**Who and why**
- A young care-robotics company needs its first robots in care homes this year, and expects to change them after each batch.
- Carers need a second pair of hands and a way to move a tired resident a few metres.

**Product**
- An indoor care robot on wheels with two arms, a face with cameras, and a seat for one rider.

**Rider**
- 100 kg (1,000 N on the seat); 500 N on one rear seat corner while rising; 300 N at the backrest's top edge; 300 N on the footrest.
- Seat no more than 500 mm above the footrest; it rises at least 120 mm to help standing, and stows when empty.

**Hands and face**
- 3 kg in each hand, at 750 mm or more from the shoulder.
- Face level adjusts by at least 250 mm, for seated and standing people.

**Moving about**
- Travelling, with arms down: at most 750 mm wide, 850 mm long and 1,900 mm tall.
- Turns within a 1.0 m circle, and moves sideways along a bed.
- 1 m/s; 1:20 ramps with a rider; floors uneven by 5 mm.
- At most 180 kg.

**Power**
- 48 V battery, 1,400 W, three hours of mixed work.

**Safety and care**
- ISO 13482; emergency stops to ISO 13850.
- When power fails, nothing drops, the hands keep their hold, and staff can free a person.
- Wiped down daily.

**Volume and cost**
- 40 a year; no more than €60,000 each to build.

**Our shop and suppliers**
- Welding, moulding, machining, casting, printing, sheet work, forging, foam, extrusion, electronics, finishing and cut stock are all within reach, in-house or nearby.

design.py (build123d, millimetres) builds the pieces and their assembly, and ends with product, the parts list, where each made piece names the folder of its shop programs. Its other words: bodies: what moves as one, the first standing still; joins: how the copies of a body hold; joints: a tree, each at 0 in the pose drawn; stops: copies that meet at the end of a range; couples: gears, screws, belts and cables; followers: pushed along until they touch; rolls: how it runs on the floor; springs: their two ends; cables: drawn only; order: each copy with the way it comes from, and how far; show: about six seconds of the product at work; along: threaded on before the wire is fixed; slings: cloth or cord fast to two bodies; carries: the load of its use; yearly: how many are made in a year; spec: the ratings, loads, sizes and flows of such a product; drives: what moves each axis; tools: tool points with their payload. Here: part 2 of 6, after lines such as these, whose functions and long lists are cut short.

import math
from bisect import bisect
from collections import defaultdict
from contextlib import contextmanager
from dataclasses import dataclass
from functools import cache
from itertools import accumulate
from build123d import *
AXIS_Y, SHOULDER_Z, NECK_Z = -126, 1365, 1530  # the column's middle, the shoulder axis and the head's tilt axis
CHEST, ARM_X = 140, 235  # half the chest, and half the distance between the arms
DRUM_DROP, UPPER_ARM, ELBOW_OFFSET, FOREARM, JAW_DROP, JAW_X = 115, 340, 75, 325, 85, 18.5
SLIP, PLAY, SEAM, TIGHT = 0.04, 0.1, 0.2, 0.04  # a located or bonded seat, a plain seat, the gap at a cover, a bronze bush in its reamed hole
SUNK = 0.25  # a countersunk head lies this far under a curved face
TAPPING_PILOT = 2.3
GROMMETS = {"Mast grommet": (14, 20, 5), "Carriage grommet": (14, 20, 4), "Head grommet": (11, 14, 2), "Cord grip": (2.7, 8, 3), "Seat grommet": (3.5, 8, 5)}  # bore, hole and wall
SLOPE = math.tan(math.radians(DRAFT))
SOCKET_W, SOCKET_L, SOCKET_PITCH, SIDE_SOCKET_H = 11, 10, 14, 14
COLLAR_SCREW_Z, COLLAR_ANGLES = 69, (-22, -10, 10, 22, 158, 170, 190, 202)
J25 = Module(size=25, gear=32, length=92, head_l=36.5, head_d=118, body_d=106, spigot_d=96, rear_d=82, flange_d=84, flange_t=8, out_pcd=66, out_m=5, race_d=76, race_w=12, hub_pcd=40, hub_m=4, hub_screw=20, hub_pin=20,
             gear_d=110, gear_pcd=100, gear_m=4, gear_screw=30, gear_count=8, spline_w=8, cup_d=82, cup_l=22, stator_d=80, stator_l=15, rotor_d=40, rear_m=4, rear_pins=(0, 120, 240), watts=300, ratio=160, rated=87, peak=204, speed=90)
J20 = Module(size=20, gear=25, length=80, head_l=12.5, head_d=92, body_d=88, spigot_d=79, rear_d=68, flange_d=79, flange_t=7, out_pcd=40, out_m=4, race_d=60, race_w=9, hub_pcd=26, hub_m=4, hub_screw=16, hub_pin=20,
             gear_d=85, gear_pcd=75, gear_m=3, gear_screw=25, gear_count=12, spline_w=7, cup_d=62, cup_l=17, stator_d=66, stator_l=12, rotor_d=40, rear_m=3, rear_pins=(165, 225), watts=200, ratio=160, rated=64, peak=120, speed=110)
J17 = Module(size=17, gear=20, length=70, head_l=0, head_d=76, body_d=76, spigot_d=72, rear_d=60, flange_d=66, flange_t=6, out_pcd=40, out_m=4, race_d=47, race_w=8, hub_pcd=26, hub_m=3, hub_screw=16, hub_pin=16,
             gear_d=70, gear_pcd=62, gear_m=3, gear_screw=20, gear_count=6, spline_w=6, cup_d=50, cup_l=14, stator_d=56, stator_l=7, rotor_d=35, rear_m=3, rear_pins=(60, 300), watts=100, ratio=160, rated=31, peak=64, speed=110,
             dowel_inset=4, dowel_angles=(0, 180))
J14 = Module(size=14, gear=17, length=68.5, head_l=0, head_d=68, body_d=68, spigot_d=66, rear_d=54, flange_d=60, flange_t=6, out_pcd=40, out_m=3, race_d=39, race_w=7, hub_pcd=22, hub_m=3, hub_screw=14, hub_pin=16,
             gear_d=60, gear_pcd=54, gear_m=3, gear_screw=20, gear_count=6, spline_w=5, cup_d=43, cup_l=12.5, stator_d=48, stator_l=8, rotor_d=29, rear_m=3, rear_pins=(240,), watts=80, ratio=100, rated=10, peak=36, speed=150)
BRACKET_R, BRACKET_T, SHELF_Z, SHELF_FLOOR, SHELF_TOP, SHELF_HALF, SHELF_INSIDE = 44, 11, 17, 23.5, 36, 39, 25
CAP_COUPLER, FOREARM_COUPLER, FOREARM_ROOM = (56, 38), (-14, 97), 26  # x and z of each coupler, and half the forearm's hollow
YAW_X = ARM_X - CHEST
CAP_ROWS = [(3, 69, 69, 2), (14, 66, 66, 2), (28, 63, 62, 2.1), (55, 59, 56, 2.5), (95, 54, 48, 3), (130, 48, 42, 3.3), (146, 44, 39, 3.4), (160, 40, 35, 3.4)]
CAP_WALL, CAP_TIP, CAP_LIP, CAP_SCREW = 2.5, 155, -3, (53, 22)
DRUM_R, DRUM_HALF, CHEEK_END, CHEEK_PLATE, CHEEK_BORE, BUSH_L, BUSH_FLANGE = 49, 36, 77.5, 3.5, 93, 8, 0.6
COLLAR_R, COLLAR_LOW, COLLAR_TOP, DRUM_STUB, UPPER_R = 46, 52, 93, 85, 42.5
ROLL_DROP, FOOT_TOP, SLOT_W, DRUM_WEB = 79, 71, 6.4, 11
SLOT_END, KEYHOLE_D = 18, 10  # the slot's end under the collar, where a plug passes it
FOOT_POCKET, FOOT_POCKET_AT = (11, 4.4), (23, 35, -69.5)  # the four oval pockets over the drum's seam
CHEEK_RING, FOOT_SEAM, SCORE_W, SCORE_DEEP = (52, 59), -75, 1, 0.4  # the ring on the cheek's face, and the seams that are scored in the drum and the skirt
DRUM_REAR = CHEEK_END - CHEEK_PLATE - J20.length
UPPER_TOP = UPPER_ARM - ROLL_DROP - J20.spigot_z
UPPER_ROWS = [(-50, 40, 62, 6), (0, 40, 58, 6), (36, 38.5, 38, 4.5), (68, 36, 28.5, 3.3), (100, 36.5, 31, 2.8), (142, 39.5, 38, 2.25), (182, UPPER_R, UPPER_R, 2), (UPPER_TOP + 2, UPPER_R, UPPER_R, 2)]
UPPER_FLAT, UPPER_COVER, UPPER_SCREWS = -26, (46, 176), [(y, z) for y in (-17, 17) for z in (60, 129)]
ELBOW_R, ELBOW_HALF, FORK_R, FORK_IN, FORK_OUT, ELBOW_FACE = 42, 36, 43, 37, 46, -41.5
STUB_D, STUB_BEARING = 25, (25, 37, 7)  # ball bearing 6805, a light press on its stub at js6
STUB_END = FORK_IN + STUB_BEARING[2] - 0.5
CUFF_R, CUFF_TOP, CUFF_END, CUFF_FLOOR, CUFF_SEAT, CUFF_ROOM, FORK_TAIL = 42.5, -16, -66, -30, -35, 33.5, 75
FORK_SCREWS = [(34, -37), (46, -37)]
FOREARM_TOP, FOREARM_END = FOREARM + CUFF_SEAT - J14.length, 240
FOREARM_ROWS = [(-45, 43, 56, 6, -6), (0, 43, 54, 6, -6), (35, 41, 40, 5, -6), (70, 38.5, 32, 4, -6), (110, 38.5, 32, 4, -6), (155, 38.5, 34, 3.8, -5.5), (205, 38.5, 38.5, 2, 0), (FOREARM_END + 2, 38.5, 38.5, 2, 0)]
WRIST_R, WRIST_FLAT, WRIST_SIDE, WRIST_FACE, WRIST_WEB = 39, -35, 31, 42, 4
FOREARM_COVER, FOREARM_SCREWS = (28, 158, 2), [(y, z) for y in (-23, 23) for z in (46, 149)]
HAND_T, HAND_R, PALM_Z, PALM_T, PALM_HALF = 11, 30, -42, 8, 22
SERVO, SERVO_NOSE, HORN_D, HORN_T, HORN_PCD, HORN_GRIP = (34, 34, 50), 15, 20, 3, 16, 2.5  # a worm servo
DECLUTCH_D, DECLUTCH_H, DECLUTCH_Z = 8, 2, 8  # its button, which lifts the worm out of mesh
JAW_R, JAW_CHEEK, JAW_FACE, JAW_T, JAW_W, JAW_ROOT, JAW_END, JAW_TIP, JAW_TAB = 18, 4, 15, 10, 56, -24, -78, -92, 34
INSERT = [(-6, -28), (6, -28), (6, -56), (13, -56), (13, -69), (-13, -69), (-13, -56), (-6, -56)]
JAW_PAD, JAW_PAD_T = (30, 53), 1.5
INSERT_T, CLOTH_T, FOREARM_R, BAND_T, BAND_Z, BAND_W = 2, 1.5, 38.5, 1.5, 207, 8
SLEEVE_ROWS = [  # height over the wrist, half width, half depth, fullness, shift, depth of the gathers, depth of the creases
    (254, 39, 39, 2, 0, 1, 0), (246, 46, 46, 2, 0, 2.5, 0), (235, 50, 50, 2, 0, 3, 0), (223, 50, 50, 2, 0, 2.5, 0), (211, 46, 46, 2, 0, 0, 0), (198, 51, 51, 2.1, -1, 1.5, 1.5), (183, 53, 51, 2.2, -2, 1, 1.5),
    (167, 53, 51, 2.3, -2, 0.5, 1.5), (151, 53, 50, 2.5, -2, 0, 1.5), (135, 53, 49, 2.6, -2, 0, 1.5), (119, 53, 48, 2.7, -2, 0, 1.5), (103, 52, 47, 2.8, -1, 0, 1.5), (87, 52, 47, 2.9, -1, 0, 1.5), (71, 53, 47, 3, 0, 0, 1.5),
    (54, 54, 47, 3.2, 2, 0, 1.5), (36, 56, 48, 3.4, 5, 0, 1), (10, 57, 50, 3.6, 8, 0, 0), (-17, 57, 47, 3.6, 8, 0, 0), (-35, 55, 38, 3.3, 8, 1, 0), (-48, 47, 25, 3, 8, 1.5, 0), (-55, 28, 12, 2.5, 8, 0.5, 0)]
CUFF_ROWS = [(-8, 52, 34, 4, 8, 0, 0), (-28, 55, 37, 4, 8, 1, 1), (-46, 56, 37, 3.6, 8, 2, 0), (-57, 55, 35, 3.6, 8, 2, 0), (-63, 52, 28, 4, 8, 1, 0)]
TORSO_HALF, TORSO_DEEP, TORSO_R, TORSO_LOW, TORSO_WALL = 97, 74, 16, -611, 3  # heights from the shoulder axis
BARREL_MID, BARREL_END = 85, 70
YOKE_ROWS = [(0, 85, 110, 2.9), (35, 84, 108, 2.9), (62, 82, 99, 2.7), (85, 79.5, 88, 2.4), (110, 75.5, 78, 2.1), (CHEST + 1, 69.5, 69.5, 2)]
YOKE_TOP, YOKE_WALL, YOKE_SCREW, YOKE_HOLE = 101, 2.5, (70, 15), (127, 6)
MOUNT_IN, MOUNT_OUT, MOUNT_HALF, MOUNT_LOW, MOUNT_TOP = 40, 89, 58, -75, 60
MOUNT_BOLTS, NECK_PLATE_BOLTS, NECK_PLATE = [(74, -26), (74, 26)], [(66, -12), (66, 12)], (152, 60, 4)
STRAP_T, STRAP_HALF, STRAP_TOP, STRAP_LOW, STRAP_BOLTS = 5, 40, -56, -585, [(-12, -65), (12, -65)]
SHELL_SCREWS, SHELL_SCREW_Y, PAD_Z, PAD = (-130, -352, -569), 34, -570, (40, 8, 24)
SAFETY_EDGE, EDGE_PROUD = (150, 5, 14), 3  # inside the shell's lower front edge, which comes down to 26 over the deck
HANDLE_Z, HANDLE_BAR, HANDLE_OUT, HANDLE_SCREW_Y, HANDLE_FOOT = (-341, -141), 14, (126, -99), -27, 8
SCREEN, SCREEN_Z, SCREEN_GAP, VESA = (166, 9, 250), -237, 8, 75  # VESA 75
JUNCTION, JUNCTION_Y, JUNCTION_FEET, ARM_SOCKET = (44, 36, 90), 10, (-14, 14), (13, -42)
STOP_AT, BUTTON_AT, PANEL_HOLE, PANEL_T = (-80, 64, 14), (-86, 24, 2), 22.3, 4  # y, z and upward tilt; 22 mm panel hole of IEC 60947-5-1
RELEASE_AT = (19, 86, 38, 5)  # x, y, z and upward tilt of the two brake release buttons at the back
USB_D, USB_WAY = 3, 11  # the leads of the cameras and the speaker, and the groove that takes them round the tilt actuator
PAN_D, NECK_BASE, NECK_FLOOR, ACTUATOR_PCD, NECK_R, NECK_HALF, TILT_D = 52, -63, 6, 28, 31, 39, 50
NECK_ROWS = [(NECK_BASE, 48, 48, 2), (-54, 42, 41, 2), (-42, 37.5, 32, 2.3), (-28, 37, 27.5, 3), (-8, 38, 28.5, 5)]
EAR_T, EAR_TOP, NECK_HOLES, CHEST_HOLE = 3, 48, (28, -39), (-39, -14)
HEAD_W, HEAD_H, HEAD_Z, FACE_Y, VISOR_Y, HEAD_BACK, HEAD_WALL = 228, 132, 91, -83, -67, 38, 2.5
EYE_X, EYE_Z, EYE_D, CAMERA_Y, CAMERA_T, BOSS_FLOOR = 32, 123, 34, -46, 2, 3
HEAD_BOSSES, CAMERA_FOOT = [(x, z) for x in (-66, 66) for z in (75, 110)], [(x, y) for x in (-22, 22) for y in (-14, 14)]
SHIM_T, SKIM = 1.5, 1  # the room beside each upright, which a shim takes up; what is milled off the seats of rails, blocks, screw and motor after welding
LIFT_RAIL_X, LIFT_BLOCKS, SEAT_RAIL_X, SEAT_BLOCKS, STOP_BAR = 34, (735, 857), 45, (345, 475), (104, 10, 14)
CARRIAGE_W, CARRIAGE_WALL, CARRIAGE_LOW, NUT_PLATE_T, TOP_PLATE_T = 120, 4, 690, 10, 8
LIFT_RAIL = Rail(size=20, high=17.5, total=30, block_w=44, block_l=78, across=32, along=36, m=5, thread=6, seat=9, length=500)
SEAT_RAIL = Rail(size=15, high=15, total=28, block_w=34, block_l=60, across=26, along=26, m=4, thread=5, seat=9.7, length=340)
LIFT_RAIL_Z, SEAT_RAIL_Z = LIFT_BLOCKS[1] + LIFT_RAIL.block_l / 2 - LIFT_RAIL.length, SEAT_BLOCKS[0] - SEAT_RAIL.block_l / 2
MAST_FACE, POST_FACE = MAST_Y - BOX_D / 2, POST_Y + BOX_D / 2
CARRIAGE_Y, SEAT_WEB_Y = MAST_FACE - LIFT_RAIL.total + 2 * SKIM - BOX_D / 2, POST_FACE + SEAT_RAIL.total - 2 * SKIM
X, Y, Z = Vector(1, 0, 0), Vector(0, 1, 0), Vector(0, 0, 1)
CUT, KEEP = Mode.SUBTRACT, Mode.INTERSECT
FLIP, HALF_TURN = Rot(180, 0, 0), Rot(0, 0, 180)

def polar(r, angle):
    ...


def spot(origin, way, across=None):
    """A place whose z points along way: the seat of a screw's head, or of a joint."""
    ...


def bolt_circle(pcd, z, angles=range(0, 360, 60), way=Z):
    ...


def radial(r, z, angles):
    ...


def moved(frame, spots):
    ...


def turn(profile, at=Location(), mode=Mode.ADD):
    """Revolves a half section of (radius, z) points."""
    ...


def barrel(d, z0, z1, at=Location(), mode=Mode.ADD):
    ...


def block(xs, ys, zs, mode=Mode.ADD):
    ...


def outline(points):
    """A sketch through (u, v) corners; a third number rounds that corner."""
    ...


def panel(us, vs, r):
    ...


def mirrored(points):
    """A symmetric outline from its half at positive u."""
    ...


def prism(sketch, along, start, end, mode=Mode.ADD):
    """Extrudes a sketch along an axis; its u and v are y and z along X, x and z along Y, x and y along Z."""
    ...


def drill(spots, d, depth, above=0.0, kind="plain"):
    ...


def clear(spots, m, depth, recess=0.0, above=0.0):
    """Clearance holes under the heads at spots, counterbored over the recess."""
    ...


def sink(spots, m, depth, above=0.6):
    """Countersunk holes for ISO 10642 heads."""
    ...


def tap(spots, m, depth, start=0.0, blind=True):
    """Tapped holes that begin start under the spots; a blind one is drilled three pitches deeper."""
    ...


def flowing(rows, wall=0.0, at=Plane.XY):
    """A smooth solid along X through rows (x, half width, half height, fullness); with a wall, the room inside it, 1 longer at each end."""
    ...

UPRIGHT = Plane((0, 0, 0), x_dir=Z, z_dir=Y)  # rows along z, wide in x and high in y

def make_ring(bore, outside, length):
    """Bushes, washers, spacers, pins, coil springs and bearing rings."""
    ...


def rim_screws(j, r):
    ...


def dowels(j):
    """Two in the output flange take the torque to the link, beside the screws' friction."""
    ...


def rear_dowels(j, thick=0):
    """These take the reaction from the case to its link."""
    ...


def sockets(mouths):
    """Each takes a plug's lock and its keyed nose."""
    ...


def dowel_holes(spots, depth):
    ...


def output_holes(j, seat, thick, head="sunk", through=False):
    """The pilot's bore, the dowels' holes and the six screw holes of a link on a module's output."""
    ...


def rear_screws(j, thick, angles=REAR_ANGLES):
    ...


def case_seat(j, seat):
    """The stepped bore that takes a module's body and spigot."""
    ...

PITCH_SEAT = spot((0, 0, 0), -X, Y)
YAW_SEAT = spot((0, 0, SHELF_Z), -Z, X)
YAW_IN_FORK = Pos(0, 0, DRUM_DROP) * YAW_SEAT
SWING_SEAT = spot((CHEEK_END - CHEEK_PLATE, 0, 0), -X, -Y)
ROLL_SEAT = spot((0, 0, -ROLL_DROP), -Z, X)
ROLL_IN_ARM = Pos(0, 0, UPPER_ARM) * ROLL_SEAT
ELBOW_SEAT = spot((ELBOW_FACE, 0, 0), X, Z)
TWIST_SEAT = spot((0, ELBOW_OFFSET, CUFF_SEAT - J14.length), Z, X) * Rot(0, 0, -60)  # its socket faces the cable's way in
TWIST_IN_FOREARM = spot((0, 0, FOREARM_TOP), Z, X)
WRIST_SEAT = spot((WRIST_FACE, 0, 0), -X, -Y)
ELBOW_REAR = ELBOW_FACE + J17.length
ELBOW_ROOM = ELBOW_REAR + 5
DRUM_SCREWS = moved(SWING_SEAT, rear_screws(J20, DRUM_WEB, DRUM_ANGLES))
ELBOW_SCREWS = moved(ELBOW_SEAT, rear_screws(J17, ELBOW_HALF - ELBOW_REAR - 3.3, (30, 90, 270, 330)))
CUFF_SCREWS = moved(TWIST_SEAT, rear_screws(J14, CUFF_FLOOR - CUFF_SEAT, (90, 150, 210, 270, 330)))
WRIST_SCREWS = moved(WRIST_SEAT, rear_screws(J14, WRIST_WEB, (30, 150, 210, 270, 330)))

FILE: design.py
COLLAR_SCREWS = moved(YAW_IN_FORK, radial(COLLAR_R - SUNK, COLLAR_SCREW_Z, COLLAR_ANGLES[:4]))
UPPER_RING_SCREWS = moved(ROLL_IN_ARM, radial(UPPER_R - SUNK, COLLAR_SCREW_Z, COLLAR_ANGLES))
FOOT_SCREWS = moved(ROLL_SEAT, rim_screws(J20, J20.head_d / 2 - SUNK))
FOREARM_RING_SCREWS = moved(TWIST_IN_FOREARM, rim_screws(J14, FOREARM_R - SUNK))
CAP_SCREWS = [spot((CAP_SCREW[0], s * (SHELF_HALF + 4), CAP_SCREW[1]), Y * s) for s in (-1, 1)]
UPPER_COVER_SCREWS = [spot((UPPER_FLAT - 4, y, z), -X) for y, z in UPPER_SCREWS]
CUFF_LID_SCREWS = moved(Pos(0, ELBOW_OFFSET, 0), bolt_circle(CUFF_R + CUFF_ROOM, CUFF_TOP + 2, (50, 130)))
FORK_CHEEK_SCREWS = [spot((FORK_IN + 4, y, z), X) for y, z in FORK_SCREWS]
FOREARM_COVER_SCREWS = [spot((WRIST_FLAT - FOREARM_COVER[2], y, z), -X) for y, z in FOREARM_SCREWS]
SERVO_SCREWS = [spot((x, y, PALM_Z + JAW_DROP), Z) for x in (-10, 10) for y in (-11, 11)]
HORN_SCREWS = [s for way in (1, -1) for s in moved(spot((0, 0, 0), Y * way, X), bolt_circle(HORN_PCD, SERVO[1] / 2 + HORN_T + HORN_GRIP, range(0, 360, 90)))]


@cache
def make_shoulder_bracket():
    tip = YAW_X + 33
    with BuildPart() as bracket:
        prism(outline([(0, -SHELF_HALF), (tip, -SHELF_HALF, 22), (tip, SHELF_HALF, 22), (0, SHELF_HALF)]), Z, SHELF_Z, SHELF_TOP)
        prism(outline([(0, 0), (tip + 1, 0), (tip + 1, SHELF_FLOOR + 3), (YAW_X - 15, SHELF_TOP), (0, SHELF_TOP)]), Y, -50, 50, KEEP)
        prism(outline(mirrored([(SHELF_HALF, -BRACKET_R, 24), (SHELF_HALF, BRACKET_R, 10)])), X, 0, BRACKET_T)
        prism(panel((BRACKET_T, tip + 20), (-SHELF_INSIDE, SHELF_INSIDE), 4.2), Z, SHELF_FLOOR, 50, CUT)
        prism(panel((BRACKET_T, 36), (-8, 8), 5.2), Z, SHELF_Z, SHELF_FLOOR, CUT)  # the cable's way up
        prism(panel((CAP_COUPLER[0] - 9, CAP_COUPLER[0] + 9), (-6, 6), 2), Z, SHELF_FLOOR, CAP_COUPLER[1] - SOCKET_W / 2)  # the coupler's pad
        output_holes(J25, PITCH_SEAT, BRACKET_T, "cap", through=True)
        output_holes(J20, Pos(YAW_X, 0, 0) * YAW_SEAT, SHELF_FLOOR - SHELF_Z, "cap", through=True)
        tap(CAP_SCREWS, 4, 9, start=4)
    return bracket.part


@cache
def cap_shell():
    """The whole shoulder cap: a hood over the bracket, on a ring that continues the chest."""
    def tip(wall):
        return outline([(-5, -80), (CAP_TIP - wall, -80), (CAP_TIP - wall, CAP_LIP), (CAP_TIP - 9 - wall, 60), (CAP_TIP - 9 - wall, 80), (-5, 80)])
    with BuildPart() as room:
        add(flowing(CAP_ROWS, CAP_WALL))
        prism(tip(CAP_WALL), Y, -80, 80, KEEP)
    with BuildPart() as bosses:
        for s in CAP_SCREWS:
            barrel(13, -4, 30, s)
        prism(outline([(17, -22), (22, -22), (22, -62), (8, -62), (8, -59), (17, -44.5)]), Y, -80, 80)  # a web that hides the bracket
        add(flowing(CAP_ROWS, CAP_WALL / 2), mode=KEEP)
    with BuildPart() as cap:
        add(flowing(CAP_ROWS))
        prism(tip(0), Y, -80, 80, KEEP)
        fillet([e for e in cap.edges() if e.center().X > CAP_TIP - 12 and e.center().Z > 10], 3)
        add(room.part, mode=CUT)
        add(bosses.part)
        prism(outline([(11, -80), (170, -80), (170, CAP_LIP), (19.5, CAP_LIP, 18), (19.5, -45), (11, -59)]), Y, -80, 80, CUT)
        clear(CAP_SCREWS, 4, 5, recess=30)
    return cap.part


@cache
def make_shoulder_cap(side):
    with BuildPart() as half:
        add(cap_shell())
        block((-5, 170), (side * SEAM / 2, side * 80), (-80, 80), KEEP)
    return half.part


@cache
def make_shoulder_cheek():
    """Half of the fork: half a collar round the yaw module, and a cup over one end of the drum."""
    with BuildPart() as cheek:
        barrel(2 * DRUM_R, -CHEEK_END, CHEEK_END, spot((0, 0, 0), X, -Z))
        barrel(2 * COLLAR_R, 0, COLLAR_TOP, HALF_TURN)
        fillet([e for e in cheek.edges() if e.geom_type == GeomType.BSPLINE], 6)
        chamfer(cheek.edges().filter_by(GeomType.CIRCLE).group_by(Axis.X)[-1], 1.5)
        prism(outline([(-90, -60), (DRUM_HALF + 1, -60), (DRUM_HALF + 1, COLLAR_LOW), (SEAM / 2, COLLAR_LOW), (SEAM / 2, 100), (-90, 100)]), Y, -60, 60, CUT)
        case_seat(J20, YAW_IN_FORK)
        barrel(CHEEK_BORE, 0, CHEEK_END - CHEEK_PLATE - DRUM_HALF - 1, SWING_SEAT, CUT)
        output_holes(J20, SWING_SEAT, CHEEK_PLATE)
        for z in (-1, 1):  # the dowels' holes end in two shallow slots
            prism(panel((-2.5, 2.5), (z * J20.dowel_r - 3.5, z * J20.dowel_r + 3.5), 2.2), X, CHEEK_END - 1, CHEEK_END, CUT)
        turn([(d / 2, CHEEK_END - deep) for d, deep in zip((*CHEEK_RING, *CHEEK_RING[::-1]), (0, 0, SCORE_DEEP, SCORE_DEEP))], spot((0, 0, 0), X), CUT)
        sink(COLLAR_SCREWS, 3, 7)
    return cheek.part


def drum_bush_profile():
    """Its flange lies between the cheek and the drum, so that it cannot creep out either way."""
    bore, r, t = DRUM_STUB / 2 + 0.15, (CHEEK_BORE + 0.09) / 2, BUSH_FLANGE
    return [(bore + 0.5, -t), (DRUM_R - 1, -t), (DRUM_R - 1, 0), (r, 0), (r, BUSH_L - 0.5), (r - 0.5, BUSH_L), (bore, BUSH_L), (bore, 0.5 - t)]


@cache
def make_drum_bush():
    with BuildPart() as bush:
        turn(drum_bush_profile())
    return bush.part


def drum_cap_profile():
    r = DRUM_R - 2
    return [(0, 0), (r, 0), (r, 1.2), (r - 0.8, 2), (0, 2)]


@cache
def make_drum_cap():
    with BuildPart() as cap:
        turn(drum_cap_profile())
    return cap.part


@cache
def make_drum():
    """Holds the swing module, and flows down into the ring on the roll module's output."""
    foot, ring = -ROLL_DROP - J20.flange_t, J20.head_d / 2
    with BuildSketch() as side:
        with BuildLine():
            flank = ThreePointArc(polar(DRUM_R, -22), (40.5, -48), (ring + 1, -FOOT_TOP - 2))
            Polyline(flank @ 1, (ring + 1, foot), (0, foot), (0, 0), flank @ 0)
        make_face()
        mirror(about=Plane.YZ)
        Circle(DRUM_R)
    with BuildPart() as waist:
        with BuildSketch(Plane.XZ):
            with BuildLine():
                flare = ThreePointArc((ring, -FOOT_TOP + 8), (50, -42), (63, -20))
                Polyline(flare @ 1, (63, 55), (0, 55), (0, foot), (ring, foot), flare @ 0)
            make_face()
        revolve()
    with BuildPart() as drum:
        prism(side.sketch, X, -50, 50)
        prism(outline(mirrored([(ring + 2, foot), (ring + 2, -FOOT_TOP - 1), (DRUM_HALF, -FOOT_TOP + 6, 10), (DRUM_HALF, 55)])), Y, -55, 55, KEEP)
        add(waist.part, mode=KEEP)
        barrel(DRUM_STUB, DRUM_HALF, DRUM_HALF + 1 + BUSH_L, spot((0, 0, 0), -X))
        case_seat(J20, SWING_SEAT)
        barrel(60, 0, 120, SWING_SEAT, CUT)
        barrel(80, J20.length + DRUM_WEB, 125, SWING_SEAT, CUT)
        clear(DRUM_SCREWS, 3, DRUM_WEB)
        dowel_holes(moved(SWING_SEAT, rear_dowels(J20, DRUM_WEB)), DRUM_WEB)
        prism(panel((DRUM_REAR - SLOT_W, DRUM_REAR), (-60, SLOT_END), 3.1), Z, 21, 60, CUT)  # the slot in which the cable rides
        barrel(KEYHOLE_D, 21, 60, Pos(DRUM_REAR - KEYHOLE_D / 2 + 0.2, SLOT_END - 1, 0), CUT)
        prism(panel((DRUM_REAR - SLOT_W, DRUM_REAR), (-5, 60), 3.1), Y, -60, -21, CUT)
        barrel(J20.flange_d + PLAY, 0, J20.flange_t, ROLL_SEAT, CUT)
        barrel(56, -22, 0, ROLL_SEAT, CUT)
        barrel(14, -55, 0, Pos(DRUM_REAR - 6, 0, 0) * ROLL_SEAT, CUT)  # the roll module's plug passes behind the swing module
        dowel_holes([ROLL_SEAT * s * FLIP for s in dowels(J20)], 4)
        turn([(ring - SCORE_DEEP, FOOT_SEAM), (ring + 1, FOOT_SEAM), (ring + 1, FOOT_SEAM - SCORE_W), (ring - SCORE_DEEP, FOOT_SEAM - SCORE_W)], mode=CUT)
        (w, h), (x, y, z) = FOOT_POCKET, FOOT_POCKET_AT
        with BuildSketch() as pockets:
            with Locations((-x, z), (x, z)):
                SlotOverall(w, h)
        for s in (-1, 1):
            prism(pockets.sketch, Y, s * y, s * DRUM_R, CUT)
        sink(FOOT_SCREWS, 3, 7)
    return drum.part


@cache
def upper_arm_form():
    with BuildPart() as form:
        add(flowing(UPPER_ROWS, at=UPRIGHT))
        with BuildSketch() as side:
            with BuildLine():
                flank = ThreePointArc(polar(ELBOW_R, 28), (29.5, 52), (35, 92))
                Polyline(flank @ 1, (50, 120), (50, UPPER_TOP), (0, UPPER_TOP), (0, 0), flank @ 0)
            make_face()
            mirror(about=Plane.YZ)
            Circle(ELBOW_R)
        prism(side.sketch, X, -50, 50, KEEP)
        prism(outline(mirrored([(ELBOW_HALF, -60), (ELBOW_HALF, 56), (50, 120), (50, 250)])), Y, -60, 60, KEEP)
    return form.part


@cache
def make_upper_arm():
    with BuildPart() as arm:
        add(upper_arm_form())
        barrel(STUB_D + 3, ELBOW_HALF, FORK_IN, spot((0, 0, 0), X))
        turn([(0, ELBOW_HALF), (STUB_D / 2, ELBOW_HALF), (STUB_D / 2, STUB_END - 0.5), (STUB_D / 2 - 0.5, STUB_END), (0, STUB_END)], spot((0, 0, 0), X))
        block((-50, UPPER_FLAT), (-50, 50), UPPER_COVER, CUT)
        for half, zs, floor in ((21, (68, 121), 23), (25, (137, 172), 23), (11, (50, 172), 28), (8.5, (15, 64), ELBOW_ROOM)):
            prism(panel((-half, half), zs, 8.2), X, -50, floor, CUT)
        barrel(J20.spigot_d + PLAY, 0, J20.length + 0.3, ROLL_IN_ARM, CUT)
        barrel(64, 0, J20.length + 45, ROLL_IN_ARM, CUT)
        case_seat(J17, ELBOW_SEAT)
        barrel(56, 0, ELBOW_ROOM - ELBOW_FACE, ELBOW_SEAT, CUT)
        prism(panel((18, ELBOW_ROOM), (-60, -10), 5.2), Y, -50, 50, CUT)  # the window in which the cable swings
        prism(panel((18, ELBOW_REAR + 0.5), (-25, 22), 5.2), Y, -50, 0, CUT)
        clear(ELBOW_SCREWS, 3, 8, recess=4)
        dowel_holes(moved(ELBOW_SEAT, rear_dowels(J17, ELBOW_HALF - ELBOW_REAR)), ELBOW_HALF - ELBOW_REAR)
        sink(UPPER_RING_SCREWS, 3, 5)
        tap(UPPER_COVER_SCREWS, 3, 7, start=4)
    return arm.part


@cache
def make_upper_arm_cover():
    with BuildPart() as cover:
        add(upper_arm_form())
        block((-50, UPPER_FLAT), (-50, 50), (UPPER_COVER[0] + SEAM, UPPER_COVER[1] - SEAM), KEEP)
        prism(panel((-12, 12), (72, 168), 6), X, UPPER_FLAT - 7, UPPER_FLAT, CUT)
        clear(UPPER_COVER_SCREWS, 3, 4, recess=15)
    return cover.part


@cache
def fork_form():
    """Two round cheeks whose tails run into the cuff of the forearm."""
    with BuildSketch() as side:
        add(outline([(0, 0), polar(FORK_R, 38), (FORK_TAIL - 8, CUFF_TOP, 20), (125, CUFF_TOP), (125, -FORK_R), (0, -FORK_R)]))
        Circle(FORK_R)
    with BuildSketch() as plan:
        add(outline(mirrored([(FORK_OUT + 5, -50), (FORK_OUT + 5, ELBOW_OFFSET - 34), (FORK_OUT + 1, ELBOW_OFFSET - 20), (CUFF_R - 0.4, ELBOW_OFFSET + 4)])))
        with Locations((0, ELBOW_OFFSET)):
            Circle(CUFF_R)
    with BuildSketch() as saddle:
        add(outline([(-50, -50), (22, -50), (22, 0), (40, CUFF_TOP), (130, CUFF_TOP), (130, 50), (-50, 50)]))
        Circle(ELBOW_R + 2)
    with BuildPart() as form:
        prism(side.sketch, X, -FORK_OUT, FORK_OUT)
        chamfer([e for e in form.edges() if abs(e.center().X) > FORK_OUT - 1 and e.center().Y < 100], 1.5)
        prism(plan.sketch, Z, -60, 60, KEEP)
        barrel(2 * CUFF_R, CUFF_END, -FORK_R, Pos(0, ELBOW_OFFSET, 0))
        prism(saddle.sketch, X, -FORK_IN, FORK_IN, CUT)
    return form.part


def fork_parting(gap):
    return outline([(-60, -FORK_R - 1), (FORK_TAIL + gap, -FORK_R - 1, 8 + gap), (FORK_TAIL + gap, 60), (-60, 60)])


@cache
def make_elbow_fork():
    with BuildPart() as fork:
        add(fork_form())
        prism(fork_parting(SEAM), X, FORK_IN, 50, CUT)
        barrel(J17.flange_d + 1, 0, 5, ELBOW_SEAT, CUT)
        output_holes(J17, ELBOW_SEAT, FORK_OUT + ELBOW_FACE)
        for z in (-J17.dowel_r, J17.dowel_r):  # the dowels' holes end in two shallow slots
            prism(panel((-4.5, 4.5), (z - 2.5, z + 2.5), 2.2), X, -FORK_OUT, 2 - FORK_OUT, CUT)
        case_seat(J14, TWIST_SEAT)
        barrel(46, CUFF_SEAT, 0, Pos(0, ELBOW_OFFSET, 0), CUT)
        barrel(2 * CUFF_ROOM, CUFF_FLOOR, 0, Pos(0, ELBOW_OFFSET, 0), CUT)
        prism(panel((12, FORK_IN - 2), (20, 66), 5.2), Z, CUFF_FLOOR, 0, CUT)  # the cable's way in
        clear(CUFF_SCREWS, 3, 5)
        dowel_holes(moved(TWIST_SEAT, rear_dowels(J14, CUFF_FLOOR - CUFF_SEAT)), CUFF_FLOOR - CUFF_SEAT)
        tap(FORK_CHEEK_SCREWS, 4, 9, start=4)
        tap(CUFF_LID_SCREWS, 3, 7, start=2)
    return fork.part


@cache
def make_elbow_cheek():
    with BuildPart() as cheek:
        add(fork_form())
        prism(fork_parting(0), X, FORK_IN, 50, KEEP)
        block((0, 50), (-60, 130), (-FORK_R - 5, -FORK_R), CUT)
        barrel(STUB_BEARING[1] - 0.01, FORK_IN, FORK_IN + STUB_BEARING[2], spot((0, 0, 0), X), CUT)
        turn([(0, FORK_IN), (STUB_BEARING[1] / 2 + 0.5, FORK_IN), (STUB_BEARING[1] / 2 - 0.5, FORK_IN + 1), (0, FORK_IN + 1)], spot((0, 0, 0), X), CUT)  # its lead-in
        barrel(STUB_BEARING[1] - 5, FORK_IN, FORK_IN + STUB_BEARING[2] + 0.5, spot((0, 0, 0), X), CUT)
        clear(FORK_CHEEK_SCREWS, 4, 4, recess=6)
    return cheek.part


@cache
def make_cuff_lid():
    with BuildPart() as lid:
        barrel(2 * CUFF_R - 1, 0, 2)
        barrel(2 * CUFF_ROOM - 2 * SEAM, -3, 0)
        barrel(2 * CUFF_ROOM - 5, -3, 0, mode=CUT)
        prism(outline(mirrored([(FORK_IN - 0.5, -27), (FORK_IN - 0.5, 50)])), Z, -5, 5, KEEP)
        clear(moved(Pos(0, -ELBOW_OFFSET, -CUFF_TOP), CUFF_LID_SCREWS), 3, 2)
    return lid.part

@cache
def make_forearm():
    half, top, _ = FOREARM_COVER
    with BuildSketch() as side:
        with BuildLine():
            flank = ThreePointArc(polar(WRIST_R, 22), (31.5, 48), (38, 90))
            Polyline(flank @ 1, (50, 120), (50, FOREARM_END), (0, FOREARM_END), (0, 0), flank @ 0)
        make_face()
        mirror(about=Plane.YZ)
        Circle(WRIST_R)
    with BuildPart() as arm:
        add(flowing(FOREARM_ROWS, at=UPRIGHT))
        prism(side.sketch, X, -60, 60, KEEP)
        prism(outline([(WRIST_FLAT, -60), (WRIST_SIDE, -60), (WRIST_SIDE, 42), (55, 110), (55, 260), (-55, 260), (-55, top + 1), (WRIST_FLAT, top + 1)]), Y, -60, 60, KEEP)
        for wide, zs, floor, r in ((FOREARM_ROOM, (45, 150), 22, 18), (16, (62, 150), 28, 8.2), (8.5, (20, 70), -24, 8.2)):
            prism(panel((-wide, wide), zs, r), X, -50, floor, CUT)
        barrel(J14.body_d + 1, J14.flange_t, 20, TWIST_IN_FOREARM, CUT)
        barrel(J14.flange_d + PLAY, 0, 20, TWIST_IN_FOREARM, CUT)
        barrel(54, -85, 0, TWIST_IN_FOREARM, CUT)
        case_seat(J14, WRIST_SEAT)
        barrel(46, 0, 80, WRIST_SEAT, CUT)
        barrel(68, J14.length + WRIST_WEB, 80, WRIST_SEAT, CUT)
        clear(WRIST_SCREWS, 3, WRIST_WEB)
        dowel_holes(moved(WRIST_SEAT, rear_dowels(J14, WRIST_WEB)), WRIST_WEB)
        sink(FOREARM_RING_SCREWS, 3, 9)
        tap(FOREARM_COVER_SCREWS, 3, 7, start=FOREARM_COVER[2])
    return arm.part


@cache
def make_forearm_cover():
    half, top, t = FOREARM_COVER
    with BuildSketch() as shape:
        add(panel((-half, half), (0, top), 8))
        Circle(WRIST_R - 1)
        fillet([v for v in shape.vertices() if 10 < v.Y < 40], 30)
    with BuildPart() as cover:
        prism(shape.sketch, X, WRIST_FLAT - t, WRIST_FLAT)
        clear(FOREARM_COVER_SCREWS, 3, t)
    return cover.part


def palm_outline(more):
    back, out, half = -35 - more, WRIST_FACE + HAND_T + more, PALM_HALF + more
    return outline([(back, -half, 6 + more), (out, -half), (out, half), (back, half, 6 + more)])


@cache
def make_hand_bracket():
    out, low = WRIST_FACE + HAND_T, PALM_Z - PALM_T
    with BuildSketch() as ear:
        add(outline(mirrored([(PALM_HALF, low), (PALM_HALF, PALM_Z), polar(HAND_R, -11)])))
        Circle(HAND_R)
    with BuildPart() as hand:
        prism(ear.sketch, X, WRIST_FACE, out)
        prism(palm_outline(0), Z, low, PALM_Z)
        output_holes(J14, WRIST_SEAT, HAND_T, through=True)
        block((out - 7, out), (-3.5, 3.5), (low, 0), CUT)  # the groove for the cable
        for x in (-JAW_X, JAW_X):
            sink(moved(Pos(x, 0, -JAW_DROP), SERVO_SCREWS), 3, PALM_T)
    return hand.part


@cache
def make_servo_case():
    w, d, h = SERVO
    with BuildPart() as case:
        prism(panel((-w / 2, w / 2), (-SERVO_NOSE, h - SERVO_NOSE), 3), Y, -d / 2, d / 2)
        barrel(DECLUTCH_D, w / 2, w / 2 + DECLUTCH_H, spot((0, 0, DECLUTCH_Z), X))
        barrel(8.1, -d / 2, d / 2, spot((0, 0, 0), Y), CUT)
        drill(SERVO_SCREWS, 3, PALM_T + 8)
    return case.part


@cache
def make_servo_horn():
    d = SERVO[1] / 2
    with BuildPart() as horn:
        turn([(0, -d - HORN_T), (HORN_D / 2, -d - HORN_T), (HORN_D / 2, -d - 0.05), (4, -d - 0.05), (4, d + 0.05), (HORN_D / 2, d + 0.05), (HORN_D / 2, d + HORN_T), (0, d + HORN_T)], spot((0, 0, 0), Y))
        drill(HORN_SCREWS, 2, HORN_GRIP + HORN_T)
    return horn.part


@cache
def make_jaw():
    inner, back, half = SERVO[1] / 2 + HORN_T, JAW_FACE + JAW_T, JAW_W / 2
    with BuildSketch() as cheek:
        add(outline([polar(JAW_R, 205), (JAW_FACE, JAW_END + 10), (JAW_FACE + 4, JAW_END + 10), (JAW_FACE + 4, JAW_ROOT), polar(JAW_R, 5)]))
        Circle(JAW_R)
    with BuildPart() as jaw:
        prism(outline(mirrored([(JAW_TAB / 2, JAW_TIP, 2), (JAW_TAB / 2, JAW_END - 3), (half, JAW_END + 2, 2), (half, JAW_ROOT, 2)])), X, JAW_FACE, back)
        prism(outline([(0, -half - 1), (back - 6, -half - 1), (back, 8 - half), (back, half - 8), (back - 6, half + 1), (0, half + 1)]), Z, JAW_TIP, 0, KEEP)
        prism(outline([(back, JAW_END + 2), (JAW_FACE + 4, JAW_END - 3), (JAW_FACE + 2, JAW_TIP), (back, JAW_TIP)]), Y, -half, half, CUT)
        for s in (-1, 1):
            prism(cheek.sketch, Y, s * inner, s * (inner + JAW_CHEEK))
        prism(offset(outline(INSERT), SEAM, kind=Kind.INTERSECTION, mode=Mode.PRIVATE), X, back - INSERT_T, back, CUT)
        clear(HORN_SCREWS, 2, JAW_CHEEK, recess=2)
        barrel(4, -30, 30, spot((0, 0, 0), Y), CUT)
    return jaw.part


@cache
def make_jaw_insert():
    with BuildPart() as insert:
        prism(outline([(*p, 0.5) for p in INSERT]), X, JAW_FACE + JAW_T - INSERT_T, JAW_FACE + JAW_T)
    return insert.part


@cache
def make_jaw_pad():
    w, h = JAW_PAD
    with BuildPart() as pad:
        prism(panel((-w / 2, w / 2), (JAW_TIP + 1, JAW_TIP + 1 + h), 3), X, JAW_FACE - JAW_PAD_T, JAW_FACE)
    return pad.part


@cache
def make_oversleeve(bend):
    """A loose cloth tube with gathered ends, in the forearm's coordinates; its lower cuff follows the wrist's bend."""
    def cloth(rows, less):
        turns, rings = [2 * math.pi * i / 36 for i in range(36)], []
        for z, u, v, n, shift, gather, crease in rows:
            radii = [gather * math.sin(9 * t + 0.03 * z) + crease * math.sin(z / 9 + 2 * math.sin(t + z / 50) + 2 * t) + (abs(math.cos(t) / u) ** n + abs(math.sin(t) / v) ** n) ** (-1 / n) - less for t in turns]
            beyond = less * ((z == rows[0][0]) + (z == rows[-1][0]) * (-1 if rows is CUFF_ROWS else 1))
            rings.append(Wire(Edge.make_spline([(shift + r * math.cos(t), r * math.sin(t), z + beyond) for r, t in zip(radii, turns)], periodic=True, parameters=list(range(37)))))
        return Solid.make_loft(rings)
    hand, level = Rot(bend, 0, 0), PALM_Z - PALM_T / 2
    with BuildPart() as gather:
        add(cloth(CUFF_ROWS, CLOTH_T / 2))
        block((-70, 70), (-70, 70), (level - 1.5, level + 0.5), KEEP)
        prism(palm_outline(BAND_T), Z, level - 2, level + 2, CUT)
    with BuildPart() as sleeve:
        for less, mode in ((0, Mode.ADD), (CLOTH_T, CUT)):
            add(cloth(SLEEVE_ROWS, less), mode=mode)
            add(hand * cloth(CUFF_ROWS, less), mode=mode)
        add(hand * gather.part)
        turn([(FOREARM_R + BAND_T, BAND_Z + 3), (FOREARM_R + 6.8, BAND_Z + 3), (FOREARM_R + 6.8, BAND_Z + 5), (FOREARM_R + BAND_T, BAND_Z + 5)])
    return sleeve.part


def make_arm_band():
    return make_ring(2 * FOREARM_R, 2 * (FOREARM_R + BAND_T), BAND_W)


@cache
def make_hand_band():
    with BuildPart() as band:
        prism(palm_outline(BAND_T), Z, PALM_Z - PALM_T, PALM_Z - 1)
        prism(palm_outline(0), Z, PALM_Z - PALM_T, PALM_Z, CUT)
    return band.part


# ---------------------------------------------------------------- torso, about the middle of the shoulder axis
SIDES = (HALF_TURN, Location())  # right, left
CHEST_SEAT = Pos(CHEST, 0, 0) * PITCH_SEAT
MOUNT_WEB = CHEST - J25.length - MOUNT_IN
MOUNT_SCREWS = moved(CHEST_SEAT, rear_screws(J25, MOUNT_WEB))
MOUNT_FEET = [spot((x, y, MOUNT_LOW - TOP_PLATE_T), -Z) for x, y in MOUNT_BOLTS]
NECK_PLATE_SCREWS = [spot((x, y, MOUNT_TOP + NECK_PLATE[2]), Z) for x, y in NECK_PLATE_BOLTS]
STRAP_SCREWS = [spot((MOUNT_OUT + STRAP_T, y, z), X) for y, z in STRAP_BOLTS]
YOKE_SCREWS = [spot((YOKE_SCREW[0], s * (MOUNT_HALF + 4), YOKE_SCREW[1]), Y * s) for s in (-1, 1)]
PAN_SCREWS = bolt_circle(42, MOUNT_TOP, range(45, 360, 90), -Z)
SCREEN_SCREWS = [spot((x * VESA / 2, TORSO_WALL - TORSO_DEEP, SCREEN_Z + z * VESA / 2), Y) for x in (-1, 1) for z in (-1, 1)]
SCREEN_LEAD = [spot((0, TORSO_WALL - TORSO_DEEP, SCREEN_Z), Y)]
JUNCTION_SCREWS = [spot((x, JUNCTION_Y, MOUNT_LOW - TOP_PLATE_T), -Z) for x in JUNCTION_FEET]
ARM_SOCKETS = [spot((s * ARM_SOCKET[0], JUNCTION_Y + JUNCTION[1] / 2, ARM_SOCKET[1]), Y, Z) for s in (-1, 1)]  # right, left
PAD_SCREW = [spot((0, -TORSO_DEEP, PAD_Z), -Y)]
HANDLE_MID = sum(HANDLE_Z) / 2
HANDLE_SCREWS = [spot((HANDLE_FOOT, HANDLE_SCREW_Y, s * (HANDLE_Z[1] - HANDLE_MID - HANDLE_BAR / 2)), X) for s in (-1, 1)]
HANDLES = (Pos(-TORSO_HALF, 0, HANDLE_MID) * Rot(0, 180, 0), Pos(TORSO_HALF, 0, HANDLE_MID))
STOP_SEAT, BUTTON_SEAT = (spot((0, y, z), (0, *polar(1, 180 - tilt)), X) for y, z, tilt in (STOP_AT, BUTTON_AT))
RELEASE_SEATS = [spot((s * RELEASE_AT[0], *RELEASE_AT[1:3]), (0, *polar(1, RELEASE_AT[3])), X) for s in (-1, 1)]


def both(spots):
    return [side * s for side in SIDES for s in spots]


def shell_screws(side):
    return [spot((s * (TORSO_HALF + 0.2), side * SHELL_SCREW_Y, z), X * s) for s in (-1, 1) for z in SHELL_SCREWS]


@cache
def make_shoulder_mount():
    with BuildPart() as mount:
        prism(outline(mirrored([(MOUNT_HALF - 20, MOUNT_LOW), (MOUNT_HALF, -25, 30), (MOUNT_HALF, MOUNT_TOP, 34)])), X, MOUNT_IN, MOUNT_OUT)
        case_seat(J25, CHEST_SEAT)
        barrel(74, 0, 100, CHEST_SEAT, CUT)
        clear(MOUNT_SCREWS, 4, 9)
        dowel_holes(moved(CHEST_SEAT, rear_dowels(J25, MOUNT_WEB)), MOUNT_WEB)
        tap(MOUNT_FEET, 8, 14, start=TOP_PLATE_T)
        tap(NECK_PLATE_SCREWS, 4, 8, start=NECK_PLATE[2])
        tap(STRAP_SCREWS, 5, 9, start=STRAP_T)
        tap(YOKE_SCREWS, 4, 7.5, start=4)
    return mount.part


@cache
def make_neck_plate():
    w, d, t = NECK_PLATE
    with BuildPart() as plate:
        prism(panel((-w / 2, w / 2), (-d / 2, d / 2), 12), Z, MOUNT_TOP, MOUNT_TOP + t)
        clear(both(NECK_PLATE_SCREWS), 4, t)
        clear(PAN_SCREWS, 3, t)
        barrel(20, 0, 100, mode=CUT)
    return plate.part


@cache
def make_junction_box():
    w, d, h = JUNCTION
    with BuildPart() as box:
        prism(panel((-w / 2, w / 2), (JUNCTION_Y - d / 2, JUNCTION_Y + d / 2), 4), Z, MOUNT_LOW, MOUNT_LOW + h)
        drill(JUNCTION_SCREWS, 4, TOP_PLATE_T + 10)
        sockets(ARM_SOCKETS)
    return box.part


@cache
def make_side_strap():
    """Hangs beside the column, and carries the torso shell and a handle."""
    with BuildPart() as strap:
        prism(panel((-STRAP_HALF, STRAP_HALF), (STRAP_LOW, STRAP_TOP), 6), X, MOUNT_OUT, MOUNT_OUT + STRAP_T)
        for zs in ((-320, -165), (-545, -375)):
            prism(panel((-18, 18), zs, 12), X, MOUNT_OUT, TORSO_HALF, CUT)
        sink(STRAP_SCREWS, 5, STRAP_T)
        tap(shell_screws(1)[3:] + shell_screws(-1)[3:], 3, STRAP_T, start=TORSO_WALL + 0.2, blind=False)
        tap([Pos(0, y, 0) * HANDLES[1] * s for s in HANDLE_SCREWS for y in (0, -2 * HANDLE_SCREW_Y)], 4, STRAP_T, start=HANDLE_FOOT + TORSO_WALL, blind=False)
    return strap.part


@cache
def torso_form(less):
    """The trunk and the barrel of the chest, less a wall, with draft toward the front; longer than the shell at its open ends."""
    sag = BARREL_MID - BARREL_END
    crown = (CHEST ** 2 + sag ** 2) / (2 * sag) - less
    reach = CHEST + 12 + less
    end = BARREL_MID - less - crown + math.sqrt(crown ** 2 - reach ** 2)
    with BuildPart() as form:
        with BuildSketch():
            with BuildLine():
                ThreePointArc((-reach, end), (0, BARREL_MID - less), (reach, end))
                Polyline((reach, end), (reach, 0), (-reach, 0), (-reach, end))
            make_face()
        chest = revolve(axis=Axis.X, mode=Mode.PRIVATE)
        add(Rot(90, 0, 0) * chest)
        prism(outline(mirrored([(TORSO_HALF - less + (y + STRAP_HALF) * SLOPE, y, TORSO_R - less) for y in (less - TORSO_DEEP, TORSO_DEEP - less)])), Z, TORSO_LOW - 15 - less, 0)
        fillet([e for e in form.edges() if e.geom_type != GeomType.LINE and -100 < e.center().Z < -10 and abs(e.center().X) < TORSO_HALF + 4], 6 + less)
    return form.part


@cache
def make_torso_shell(side):
    """The front half (side -1) and the back half (side 1)."""
    with BuildPart() as shell:
        add(SIDES[side < 0] * torso_form(0))
        add(SIDES[side < 0] * torso_form(TORSO_WALL), mode=CUT)
        block((1 - CHEST, CHEST - 1), (side * SEAM, side * 100), (TORSO_LOW, -0.5), KEEP)
        clear(shell_screws(side), 3, TORSO_WALL + 1)
        clear(moved(SIDES[side < 0], PAD_SCREW), 3, TORSO_WALL + 1)
        if side < 0:
            clear([h * s for h in HANDLES for s in HANDLE_SCREWS], 4, HANDLE_FOOT + 1 + TORSO_WALL)
            clear(SCREEN_SCREWS, 4, TORSO_WALL + 1)
            drill(SCREEN_LEAD, 16, TORSO_WALL + 1)
            drill([spot((CHEST_HOLE[0], -BARREL_MID, CHEST_HOLE[1]), -Y)], 4, 10)
    return shell.part


@cache
def make_guide_pad():
    w, t, h = PAD
    y = TORSO_WALL - TORSO_DEEP
    with BuildPart() as pad:
        prism(outline([(y, PAD_Z - h / 2), (y + t - 3, PAD_Z - h / 2), (y + t - 0.5, PAD_Z - h / 4), (y + t - 0.5, PAD_Z + h / 4), (y + t - 3, PAD_Z + h / 2), (y, PAD_Z + h / 2)]), X, -w / 2, w / 2)
        drill(PAD_SCREW, TAPPING_PILOT, t + TORSO_WALL)
    return pad.part


@cache
def make_safety_edge():
    """A soft strip that meets a hand on the deck before the shell does."""
    w, t, h = SAFETY_EDGE
    y, z = TORSO_WALL - TORSO_DEEP, TORSO_LOW - EDGE_PROUD
    with BuildPart() as edge:
        prism(outline([(y, z, 2), (y + t, z, 2), (y + t, z + h), (y, z + h)]), X, -w / 2, w / 2)
    return edge.part


@cache
def make_handle():
    x, y = HANDLE_OUT[0] - TORSO_HALF, HANDLE_OUT[1]
    half, heel = HANDLE_Z[1] - HANDLE_MID, HANDLE_SCREW_Y + 10
    with BuildPart() as handle:
        prism(outline([((STRAP_HALF + heel) * SLOPE, heel), (HANDLE_FOOT, heel), (HANDLE_FOOT, -47, 12), (x + 5, y + 4, 3), (x - 5, y - 2, 3), ((STRAP_HALF - 57) * SLOPE, -57)]), Z, -half, half)
        prism(panel((y + 13, 20), (HANDLE_BAR - half, half - HANDLE_BAR), 6.2), X, -1, x + 10, CUT)
        clear(HANDLE_SCREWS, 4, HANDLE_FOOT)
    return handle.part


@cache
def make_screen():
    w, t, h = SCREEN
    with BuildPart() as screen:
        prism(panel((-w / 2, w / 2), (SCREEN_Z - h / 2, SCREEN_Z + h / 2), 8), Y, -TORSO_DEEP - SCREEN_GAP - t, -TORSO_DEEP - SCREEN_GAP)
        chamfer(screen.edges().filter_by(Plane.XZ), 1)
        drill(SCREEN_SCREWS, 4, TORSO_WALL + SCREEN_GAP + 6)
    return screen.part


@cache
def make_screen_spacer():
    half = VESA / 2 + 9
    with BuildPart() as spacer:
        prism(panel((-half, half), (SCREEN_Z - half, SCREEN_Z + half), 9), Y, -TORSO_DEEP - SCREEN_GAP, -TORSO_DEEP)
        prism(panel((15 - half, half - 15), (SCREEN_Z - half + 15, SCREEN_Z + half - 15), 9), Y, -100, 0, CUT)
        clear(SCREEN_SCREWS, 4, TORSO_WALL + SCREEN_GAP)
    return spacer.part


@cache
def make_yoke_cover():
    rows = [*((-x, *rest) for x, *rest in reversed(YOKE_ROWS[1:])), *YOKE_ROWS]
    with BuildPart() as room:
        add(flowing(rows, YOKE_WALL))
        block((-150, 150), (-100, 100), (-10, YOKE_TOP - YOKE_WALL), KEEP)
    with BuildPart() as bosses:
        for s in both(YOKE_SCREWS):
            barrel(13, -4, 30, s)
        add(flowing(rows, YOKE_WALL / 2), mode=KEEP)
    with BuildPart() as cover:
        add(flowing(rows))
        block((1 - CHEST, CHEST - 1), (-100, 100), (0.5, YOKE_TOP), KEEP)
        add(room.part, mode=CUT)
        add(bosses.part)
        for seat, d in ((STOP_SEAT, 42), (BUTTON_SEAT, 35), *((seat, 35) for seat in RELEASE_SEATS)):
            barrel(d, -10, 0, seat)
            barrel(31, -20, -PANEL_T, seat, CUT)
            drill([seat], PANEL_HOLE, 10, 5)
        barrel(PAN_D + 3, 80, 120, mode=CUT)
        clear(both(YOKE_SCREWS), 4, 5, recess=30)
        drill([spot((62, -90, 48), -Y)], 4, 20)  # the microphone's hole
        drill([spot((s * YOKE_HOLE[0], -90, YOKE_HOLE[1]), -Y) for s in (-1, 1)], 3, 30)
    return cover.part


@cache
def make_stop_button():
    with BuildPart() as button:
        turn([(0, -14), (11, -14), (11, 0), (15, 0), (15, 7), (12, 7), (12, 10), (19, 10), (19, 17), (17.5, 19.5), (14, 20), (12.5, 18.8), (0, 19.5)])
    return button.part


@cache
def make_panel_fitting(kind):
    """What shows of a fitting in a 22 mm panel hole."""
    face = {"button": [(15.5, 0), (15.5, 2), (13, 6), (8, 9), (0, 10)], "switch": [(14, 0), (14, 4), (9, 4), (9, 9), (0, 9)], "inlet": [(14, 0), (14, 5), (8, 5), (8, -8), (0, -8)]}[kind]
    with BuildPart() as fitting:
        turn([(0, -16), (11, -16), (11, 0), *face])
    return fitting.part


@cache
def make_contact_block():
    """The fixing nut of a 22 mm fitting, with its terminals behind it."""
    with BuildPart() as contacts:
        turn([(11, 0), (14.5, 0), (14.5, -14), (13, -14), (13, -28), (0, -28), (0, -13), (11, -13)])
    return contacts.part


# ---------------------------------------------------------------- neck and head, about the tilt axis
PAN_TOP = NECK_Z + NECK_BASE - SHOULDER_Z
NECK_FEET = bolt_circle(ACTUATOR_PCD, NECK_BASE + NECK_FLOOR, range(45, 360, 90))
TILT_SCREWS = [spot((x, 0, TILT_D / 2 + 2.5), Z) for x in (-26, 26)]
EAR_FACE = NECK_HALF + 1
EAR_SCREWS = [s for way in (1, -1) for s in moved(spot((0, 0, 0), X * way, Y), bolt_circle(ACTUATOR_PCD, EAR_FACE + EAR_T, (90, 210, 330)))]
CAMERA_FEET = [spot((x, y, EAR_TOP + CAMERA_T), Z) for x, y in CAMERA_FOOT]
HEAD_GRIP, HEAD_LEADS = CAMERA_T + BOSS_FLOOR, spot((0, 0, EAR_TOP + CAMERA_T), Z)
HEAD_SCREWS = [spot((x, CAMERA_Y + HEAD_GRIP, z), Y) for x, z in HEAD_BOSSES]  # from behind, through the shell and the camera plate into the visor
EYES = [spot((x, CAMERA_Y, EYE_Z), -Y, X) for x in (-EYE_X, EYE_X)]
CAMERA_SCREWS = [spot((x, 0, -CAMERA_T), -Z) for x in (-12, 12)]
SPEAKER_SEAT = spot((0, CAMERA_Y, 78), -Y, X)


@cache
def make_pan_case():
    with BuildPart() as case:
        barrel(PAN_D, MOUNT_TOP + NECK_PLATE[2], PAN_TOP - 1.5)
        barrel(40.2, PAN_TOP - 7.1, PAN_TOP, mode=CUT)
        barrel(16.1, 0, PAN_TOP, mode=CUT)
        drill(PAN_SCREWS, 3, NECK_PLATE[2] + 8)
    return case.part


@cache
def make_pan_output():
    with BuildPart() as output:
        barrel(40, PAN_TOP - 7, PAN_TOP)
        barrel(16, MOUNT_TOP + NECK_PLATE[2] + 1, PAN_TOP)
        barrel(12, 0, PAN_TOP, mode=CUT)
        drill(moved(Pos(0, 0, NECK_Z - SHOULDER_Z), NECK_FEET), 3, NECK_FLOOR + 7)
    return output.part


@cache
def make_neck():
    with BuildPart() as room:
        add(flowing(NECK_ROWS, 3, UPRIGHT))
        block((-50, 50), (-50, 50), (NECK_BASE + NECK_FLOOR, -18), KEEP)
    with BuildPart() as neck:
        add(flowing(NECK_ROWS, at=UPRIGHT))
        barrel(2 * NECK_R, -NECK_HALF, NECK_HALF, spot((0, 0, 0), X))
        add(room.part, mode=CUT)
        barrel(TILT_D + 0.6, -50, 50, spot((0, 0, 0), X), CUT)
        clear(NECK_FEET, 3, NECK_FLOOR)
        drill([Pos(0, 0, 100) * s for s in NECK_FEET], 6.5, 100)  # the driver's way to the feet
        barrel(14, NECK_BASE, 40, mode=CUT)
        with BuildSketch() as way:
            Circle(TILT_D / 2 + USB_D + 0.7)
            Rectangle(40, 80, align=(Align.MIN, Align.CENTER), mode=KEEP)
            add(panel((0, 18), (15, 40), 1))
            add(panel((0, 20), (-34, -15), 8))
        prism(way.sketch, X, -USB_WAY / 2, USB_WAY / 2, CUT)
        clear(TILT_SCREWS, 3, 4, recess=5)
        drill([spot((s * NECK_HOLES[0], -40, NECK_HOLES[1]), -Y) for s in (-1, 1)], 5, 32)
    return neck.part


@cache
def make_tilt_case():
    with BuildPart() as case:
        barrel(TILT_D, 2 - NECK_HALF, NECK_HALF - 2, spot((0, 0, 0), X))
        for way in (1, -1):
            barrel(40.2, EAR_FACE - 7.1, 50, spot((0, 0, 0), X * way), CUT)
        barrel(10.1, -50, 50, spot((0, 0, 0), X), CUT)
        drill(TILT_SCREWS, 3, 10)
    return case.part


@cache
def make_tilt_output():
    with BuildPart() as output:
        turn([(0, -EAR_FACE), (20, -EAR_FACE), (20, 7 - EAR_FACE), (5, 7 - EAR_FACE), (5, EAR_FACE - 7), (20, EAR_FACE - 7), (20, EAR_FACE), (0, EAR_FACE)], spot((0, 0, 0), X))
        drill(EAR_SCREWS, 3, EAR_T + 6)
    return output.part


def channel(half, low, high, t, r):
    """The section of a strip bent to a U: half wide outside, its web at low, its legs to high."""
    up = math.copysign(t, high - low)
    return outline([(-half, high), (-half, low, r + t), (half, low, r + t), (half, high), (half - t, high), (half - t, low + up, r), (t - half, low + up, r), (t - half, high)])


def angle(corner, u, v, t, r, lean=0.0):
    """The section of a strip bent to an L, with its outer corner at corner and its legs to u and v; the second leg leans outward by a slope."""
    a, b = corner
    da, db = math.copysign(t, u - a), math.copysign(t, v - b)
    end = a - da / t * lean * abs(v - b)
    return outline([(u, b), (a, b, r + t), (end, v), (end + da, v + db * lean), (a + da * (1 - lean), b + db, r), (u, b + db)])


@cache
def make_head_fork():
    with BuildSketch() as ear:
        Circle(NECK_R - 1)
        add(outline(mirrored([(22, 0), (22, EAR_TOP + 1)])))
    with BuildPart() as fork:
        prism(channel(EAR_FACE + EAR_T, EAR_TOP, -NECK_R, EAR_T, 3), Y, -NECK_R, NECK_R)
        prism(ear.sketch, X, -50, 50, KEEP)
        sink(EAR_SCREWS, 3, EAR_T)
        tap(CAMERA_FEET, 3, EAR_T, start=CAMERA_T, blind=False)
        barrel(20, 0, 60, mode=CUT)
    return fork.part


@cache
def make_camera_plate():
    with BuildPart() as plate:
        prism(angle((CAMERA_Y, EAR_TOP), 22, 142, CAMERA_T, 2), X, -76, 76)
        prism(outline(mirrored([(36, 40), (36, 60), (76, 66, 4), (76, 120, 10), (52, 142, 10)])), Y, -60, 60, KEEP)
        clear(HEAD_SCREWS, 3, HEAD_GRIP)
        clear(CAMERA_FEET + [e * s for e in (*EYES, SPEAKER_SEAT) for s in CAMERA_SCREWS], 3, CAMERA_T)
        drill([*EYES, SPEAKER_SEAT], 12, CAMERA_T)
        drill([HEAD_LEADS], GROMMETS["Head grommet"][1], CAMERA_T)
    return plate.part


@cache
def make_camera():
    deep = CAMERA_Y - FACE_Y
    with BuildPart() as camera:
        prism(panel((-16, 16), (-14, 14), 3), Z, 0, 16)
        turn([(0, 16), (EYE_D / 2 - 1, 16), (EYE_D / 2 - 1, deep - 2), (EYE_D / 2 - 2, deep - 1), (10, deep - 1), (9, deep - 3), (6, deep - 3), (0, deep - 1.5)])
        drill(CAMERA_SCREWS, 3, CAMERA_T + 7)
    return camera.part


@cache
def make_speaker():
    with BuildPart() as speaker:
        prism(panel((-30, 30), (-14, 14), 8), Z, 0, 16)
        turn([(0, 13), (11, 16), (0, 16)], mode=CUT)
        drill(CAMERA_SCREWS, 3, CAMERA_T + 7)
    return speaker.part


def pill(less, w=HEAD_W, h=HEAD_H, z=HEAD_Z):
    with BuildSketch() as s:
        with Locations((0, z)):
            SlotOverall(w - 2 * less, h - 2 * less)
    return s.sketch


@cache
def head_form(less):
    with BuildPart() as form:
        prism(pill(less), Y, VISOR_Y - less, HEAD_BACK - less)
        fillet(form.edges().group_by(Axis.Y)[-1], 34 - less)
    return form.part


@cache
def make_head_shell():
    with BuildPart() as bosses:
        for s in HEAD_SCREWS:
            barrel(10, -BOSS_FLOOR, 100, s)
        add(head_form(HEAD_WALL / 2), mode=KEEP)
    with BuildPart() as seam:
        block((-HEAD_W, HEAD_W), (FACE_Y, HEAD_BACK + 1), (HEAD_Z - SCORE_W / 2, HEAD_Z + SCORE_W / 2))
        add(head_form(SCORE_DEEP), mode=CUT)
    with BuildPart() as shell:
        add(head_form(0))
        add(head_form(HEAD_WALL), mode=CUT)
        add(seam.part, mode=CUT)
        add(bosses.part)
        clear(HEAD_SCREWS, 3, BOSS_FLOOR)
        drill(HEAD_SCREWS, 6.4, 0, 90)
        prism(panel((-EAR_FACE - EAR_T - 2, EAR_FACE + EAR_T + 2), (-90, 24), 6), Z, 0, 40, CUT)  # where the neck enters
        with Locations(*[(x, HEAD_BACK, HEAD_Z) for x in range(-24, 25, 8)]):  # slots for the speaker
            Box(3, 10, 30, mode=CUT)
    return shell.part


@cache
def make_visor():
    with BuildPart() as visor:
        prism(pill(0), Y, FACE_Y, VISOR_Y)
        chamfer(visor.edges().group_by(Axis.Y)[0], 5)
        prism(pill(HEAD_WALL + 0.3), Y, VISOR_Y - 1, VISOR_Y + 5)
        prism(pill(HEAD_WALL + 2.5), Y, FACE_Y + 4, VISOR_Y + 5, CUT)
        prism(pill(0, 2 * EYE_X + EYE_D + 12, EYE_D + 12, EYE_Z), Y, FACE_Y, FACE_Y + 2, CUT)
        drill([Pos(0, FACE_Y - CAMERA_Y, 0) * e for e in EYES], EYE_D, 10)
        for s in HEAD_SCREWS:
            barrel(8, FACE_Y + 3 - CAMERA_Y - HEAD_GRIP, -HEAD_GRIP, s)
        drill(HEAD_SCREWS, TAPPING_PILOT, HEAD_GRIP + 10)
    return visor.part


# ---------------------------------------------------------------- column, over the middle of the base at floor level
LIFT_RAILS = [spot((x, MAST_FACE + SKIM, LIFT_RAIL_Z), -Y, X) for x in (-LIFT_RAIL_X, LIFT_RAIL_X)]
SEAT_RAILS = [spot((x, POST_FACE - SKIM, SEAT_RAIL_Z), Y, -X) for x in (-SEAT_RAIL_X, SEAT_RAIL_X)]
LIFT_SLIDES = [at * Pos(0, z - LIFT_RAIL_Z, 0) for at in LIFT_RAILS for z in LIFT_BLOCKS]
SEAT_SLIDES = [at * Pos(0, z - SEAT_RAIL_Z, 0) for at in SEAT_RAILS for z in SEAT_BLOCKS]
LIFT_STOPS = [spot((0, MAST_FACE, LIFT_RAIL_Z + z), -Y, X) for z in (-STOP_BAR[2] / 2, LIFT_RAIL.length + STOP_BAR[2] / 2)]

SEAT_STOPS = [spot((0, POST_FACE, SEAT_RAIL_Z + z), Y, -X) for z in (-STOP_BAR[2] / 2, SEAT_RAIL.length + STOP_BAR[2] / 2)]
STOP_SCREWS = [Pos(x, 0, STOP_BAR[1]) for x in (-15, 15)]
SCREW_AXIS = Pos(0, CARRIAGE_Y, 0)
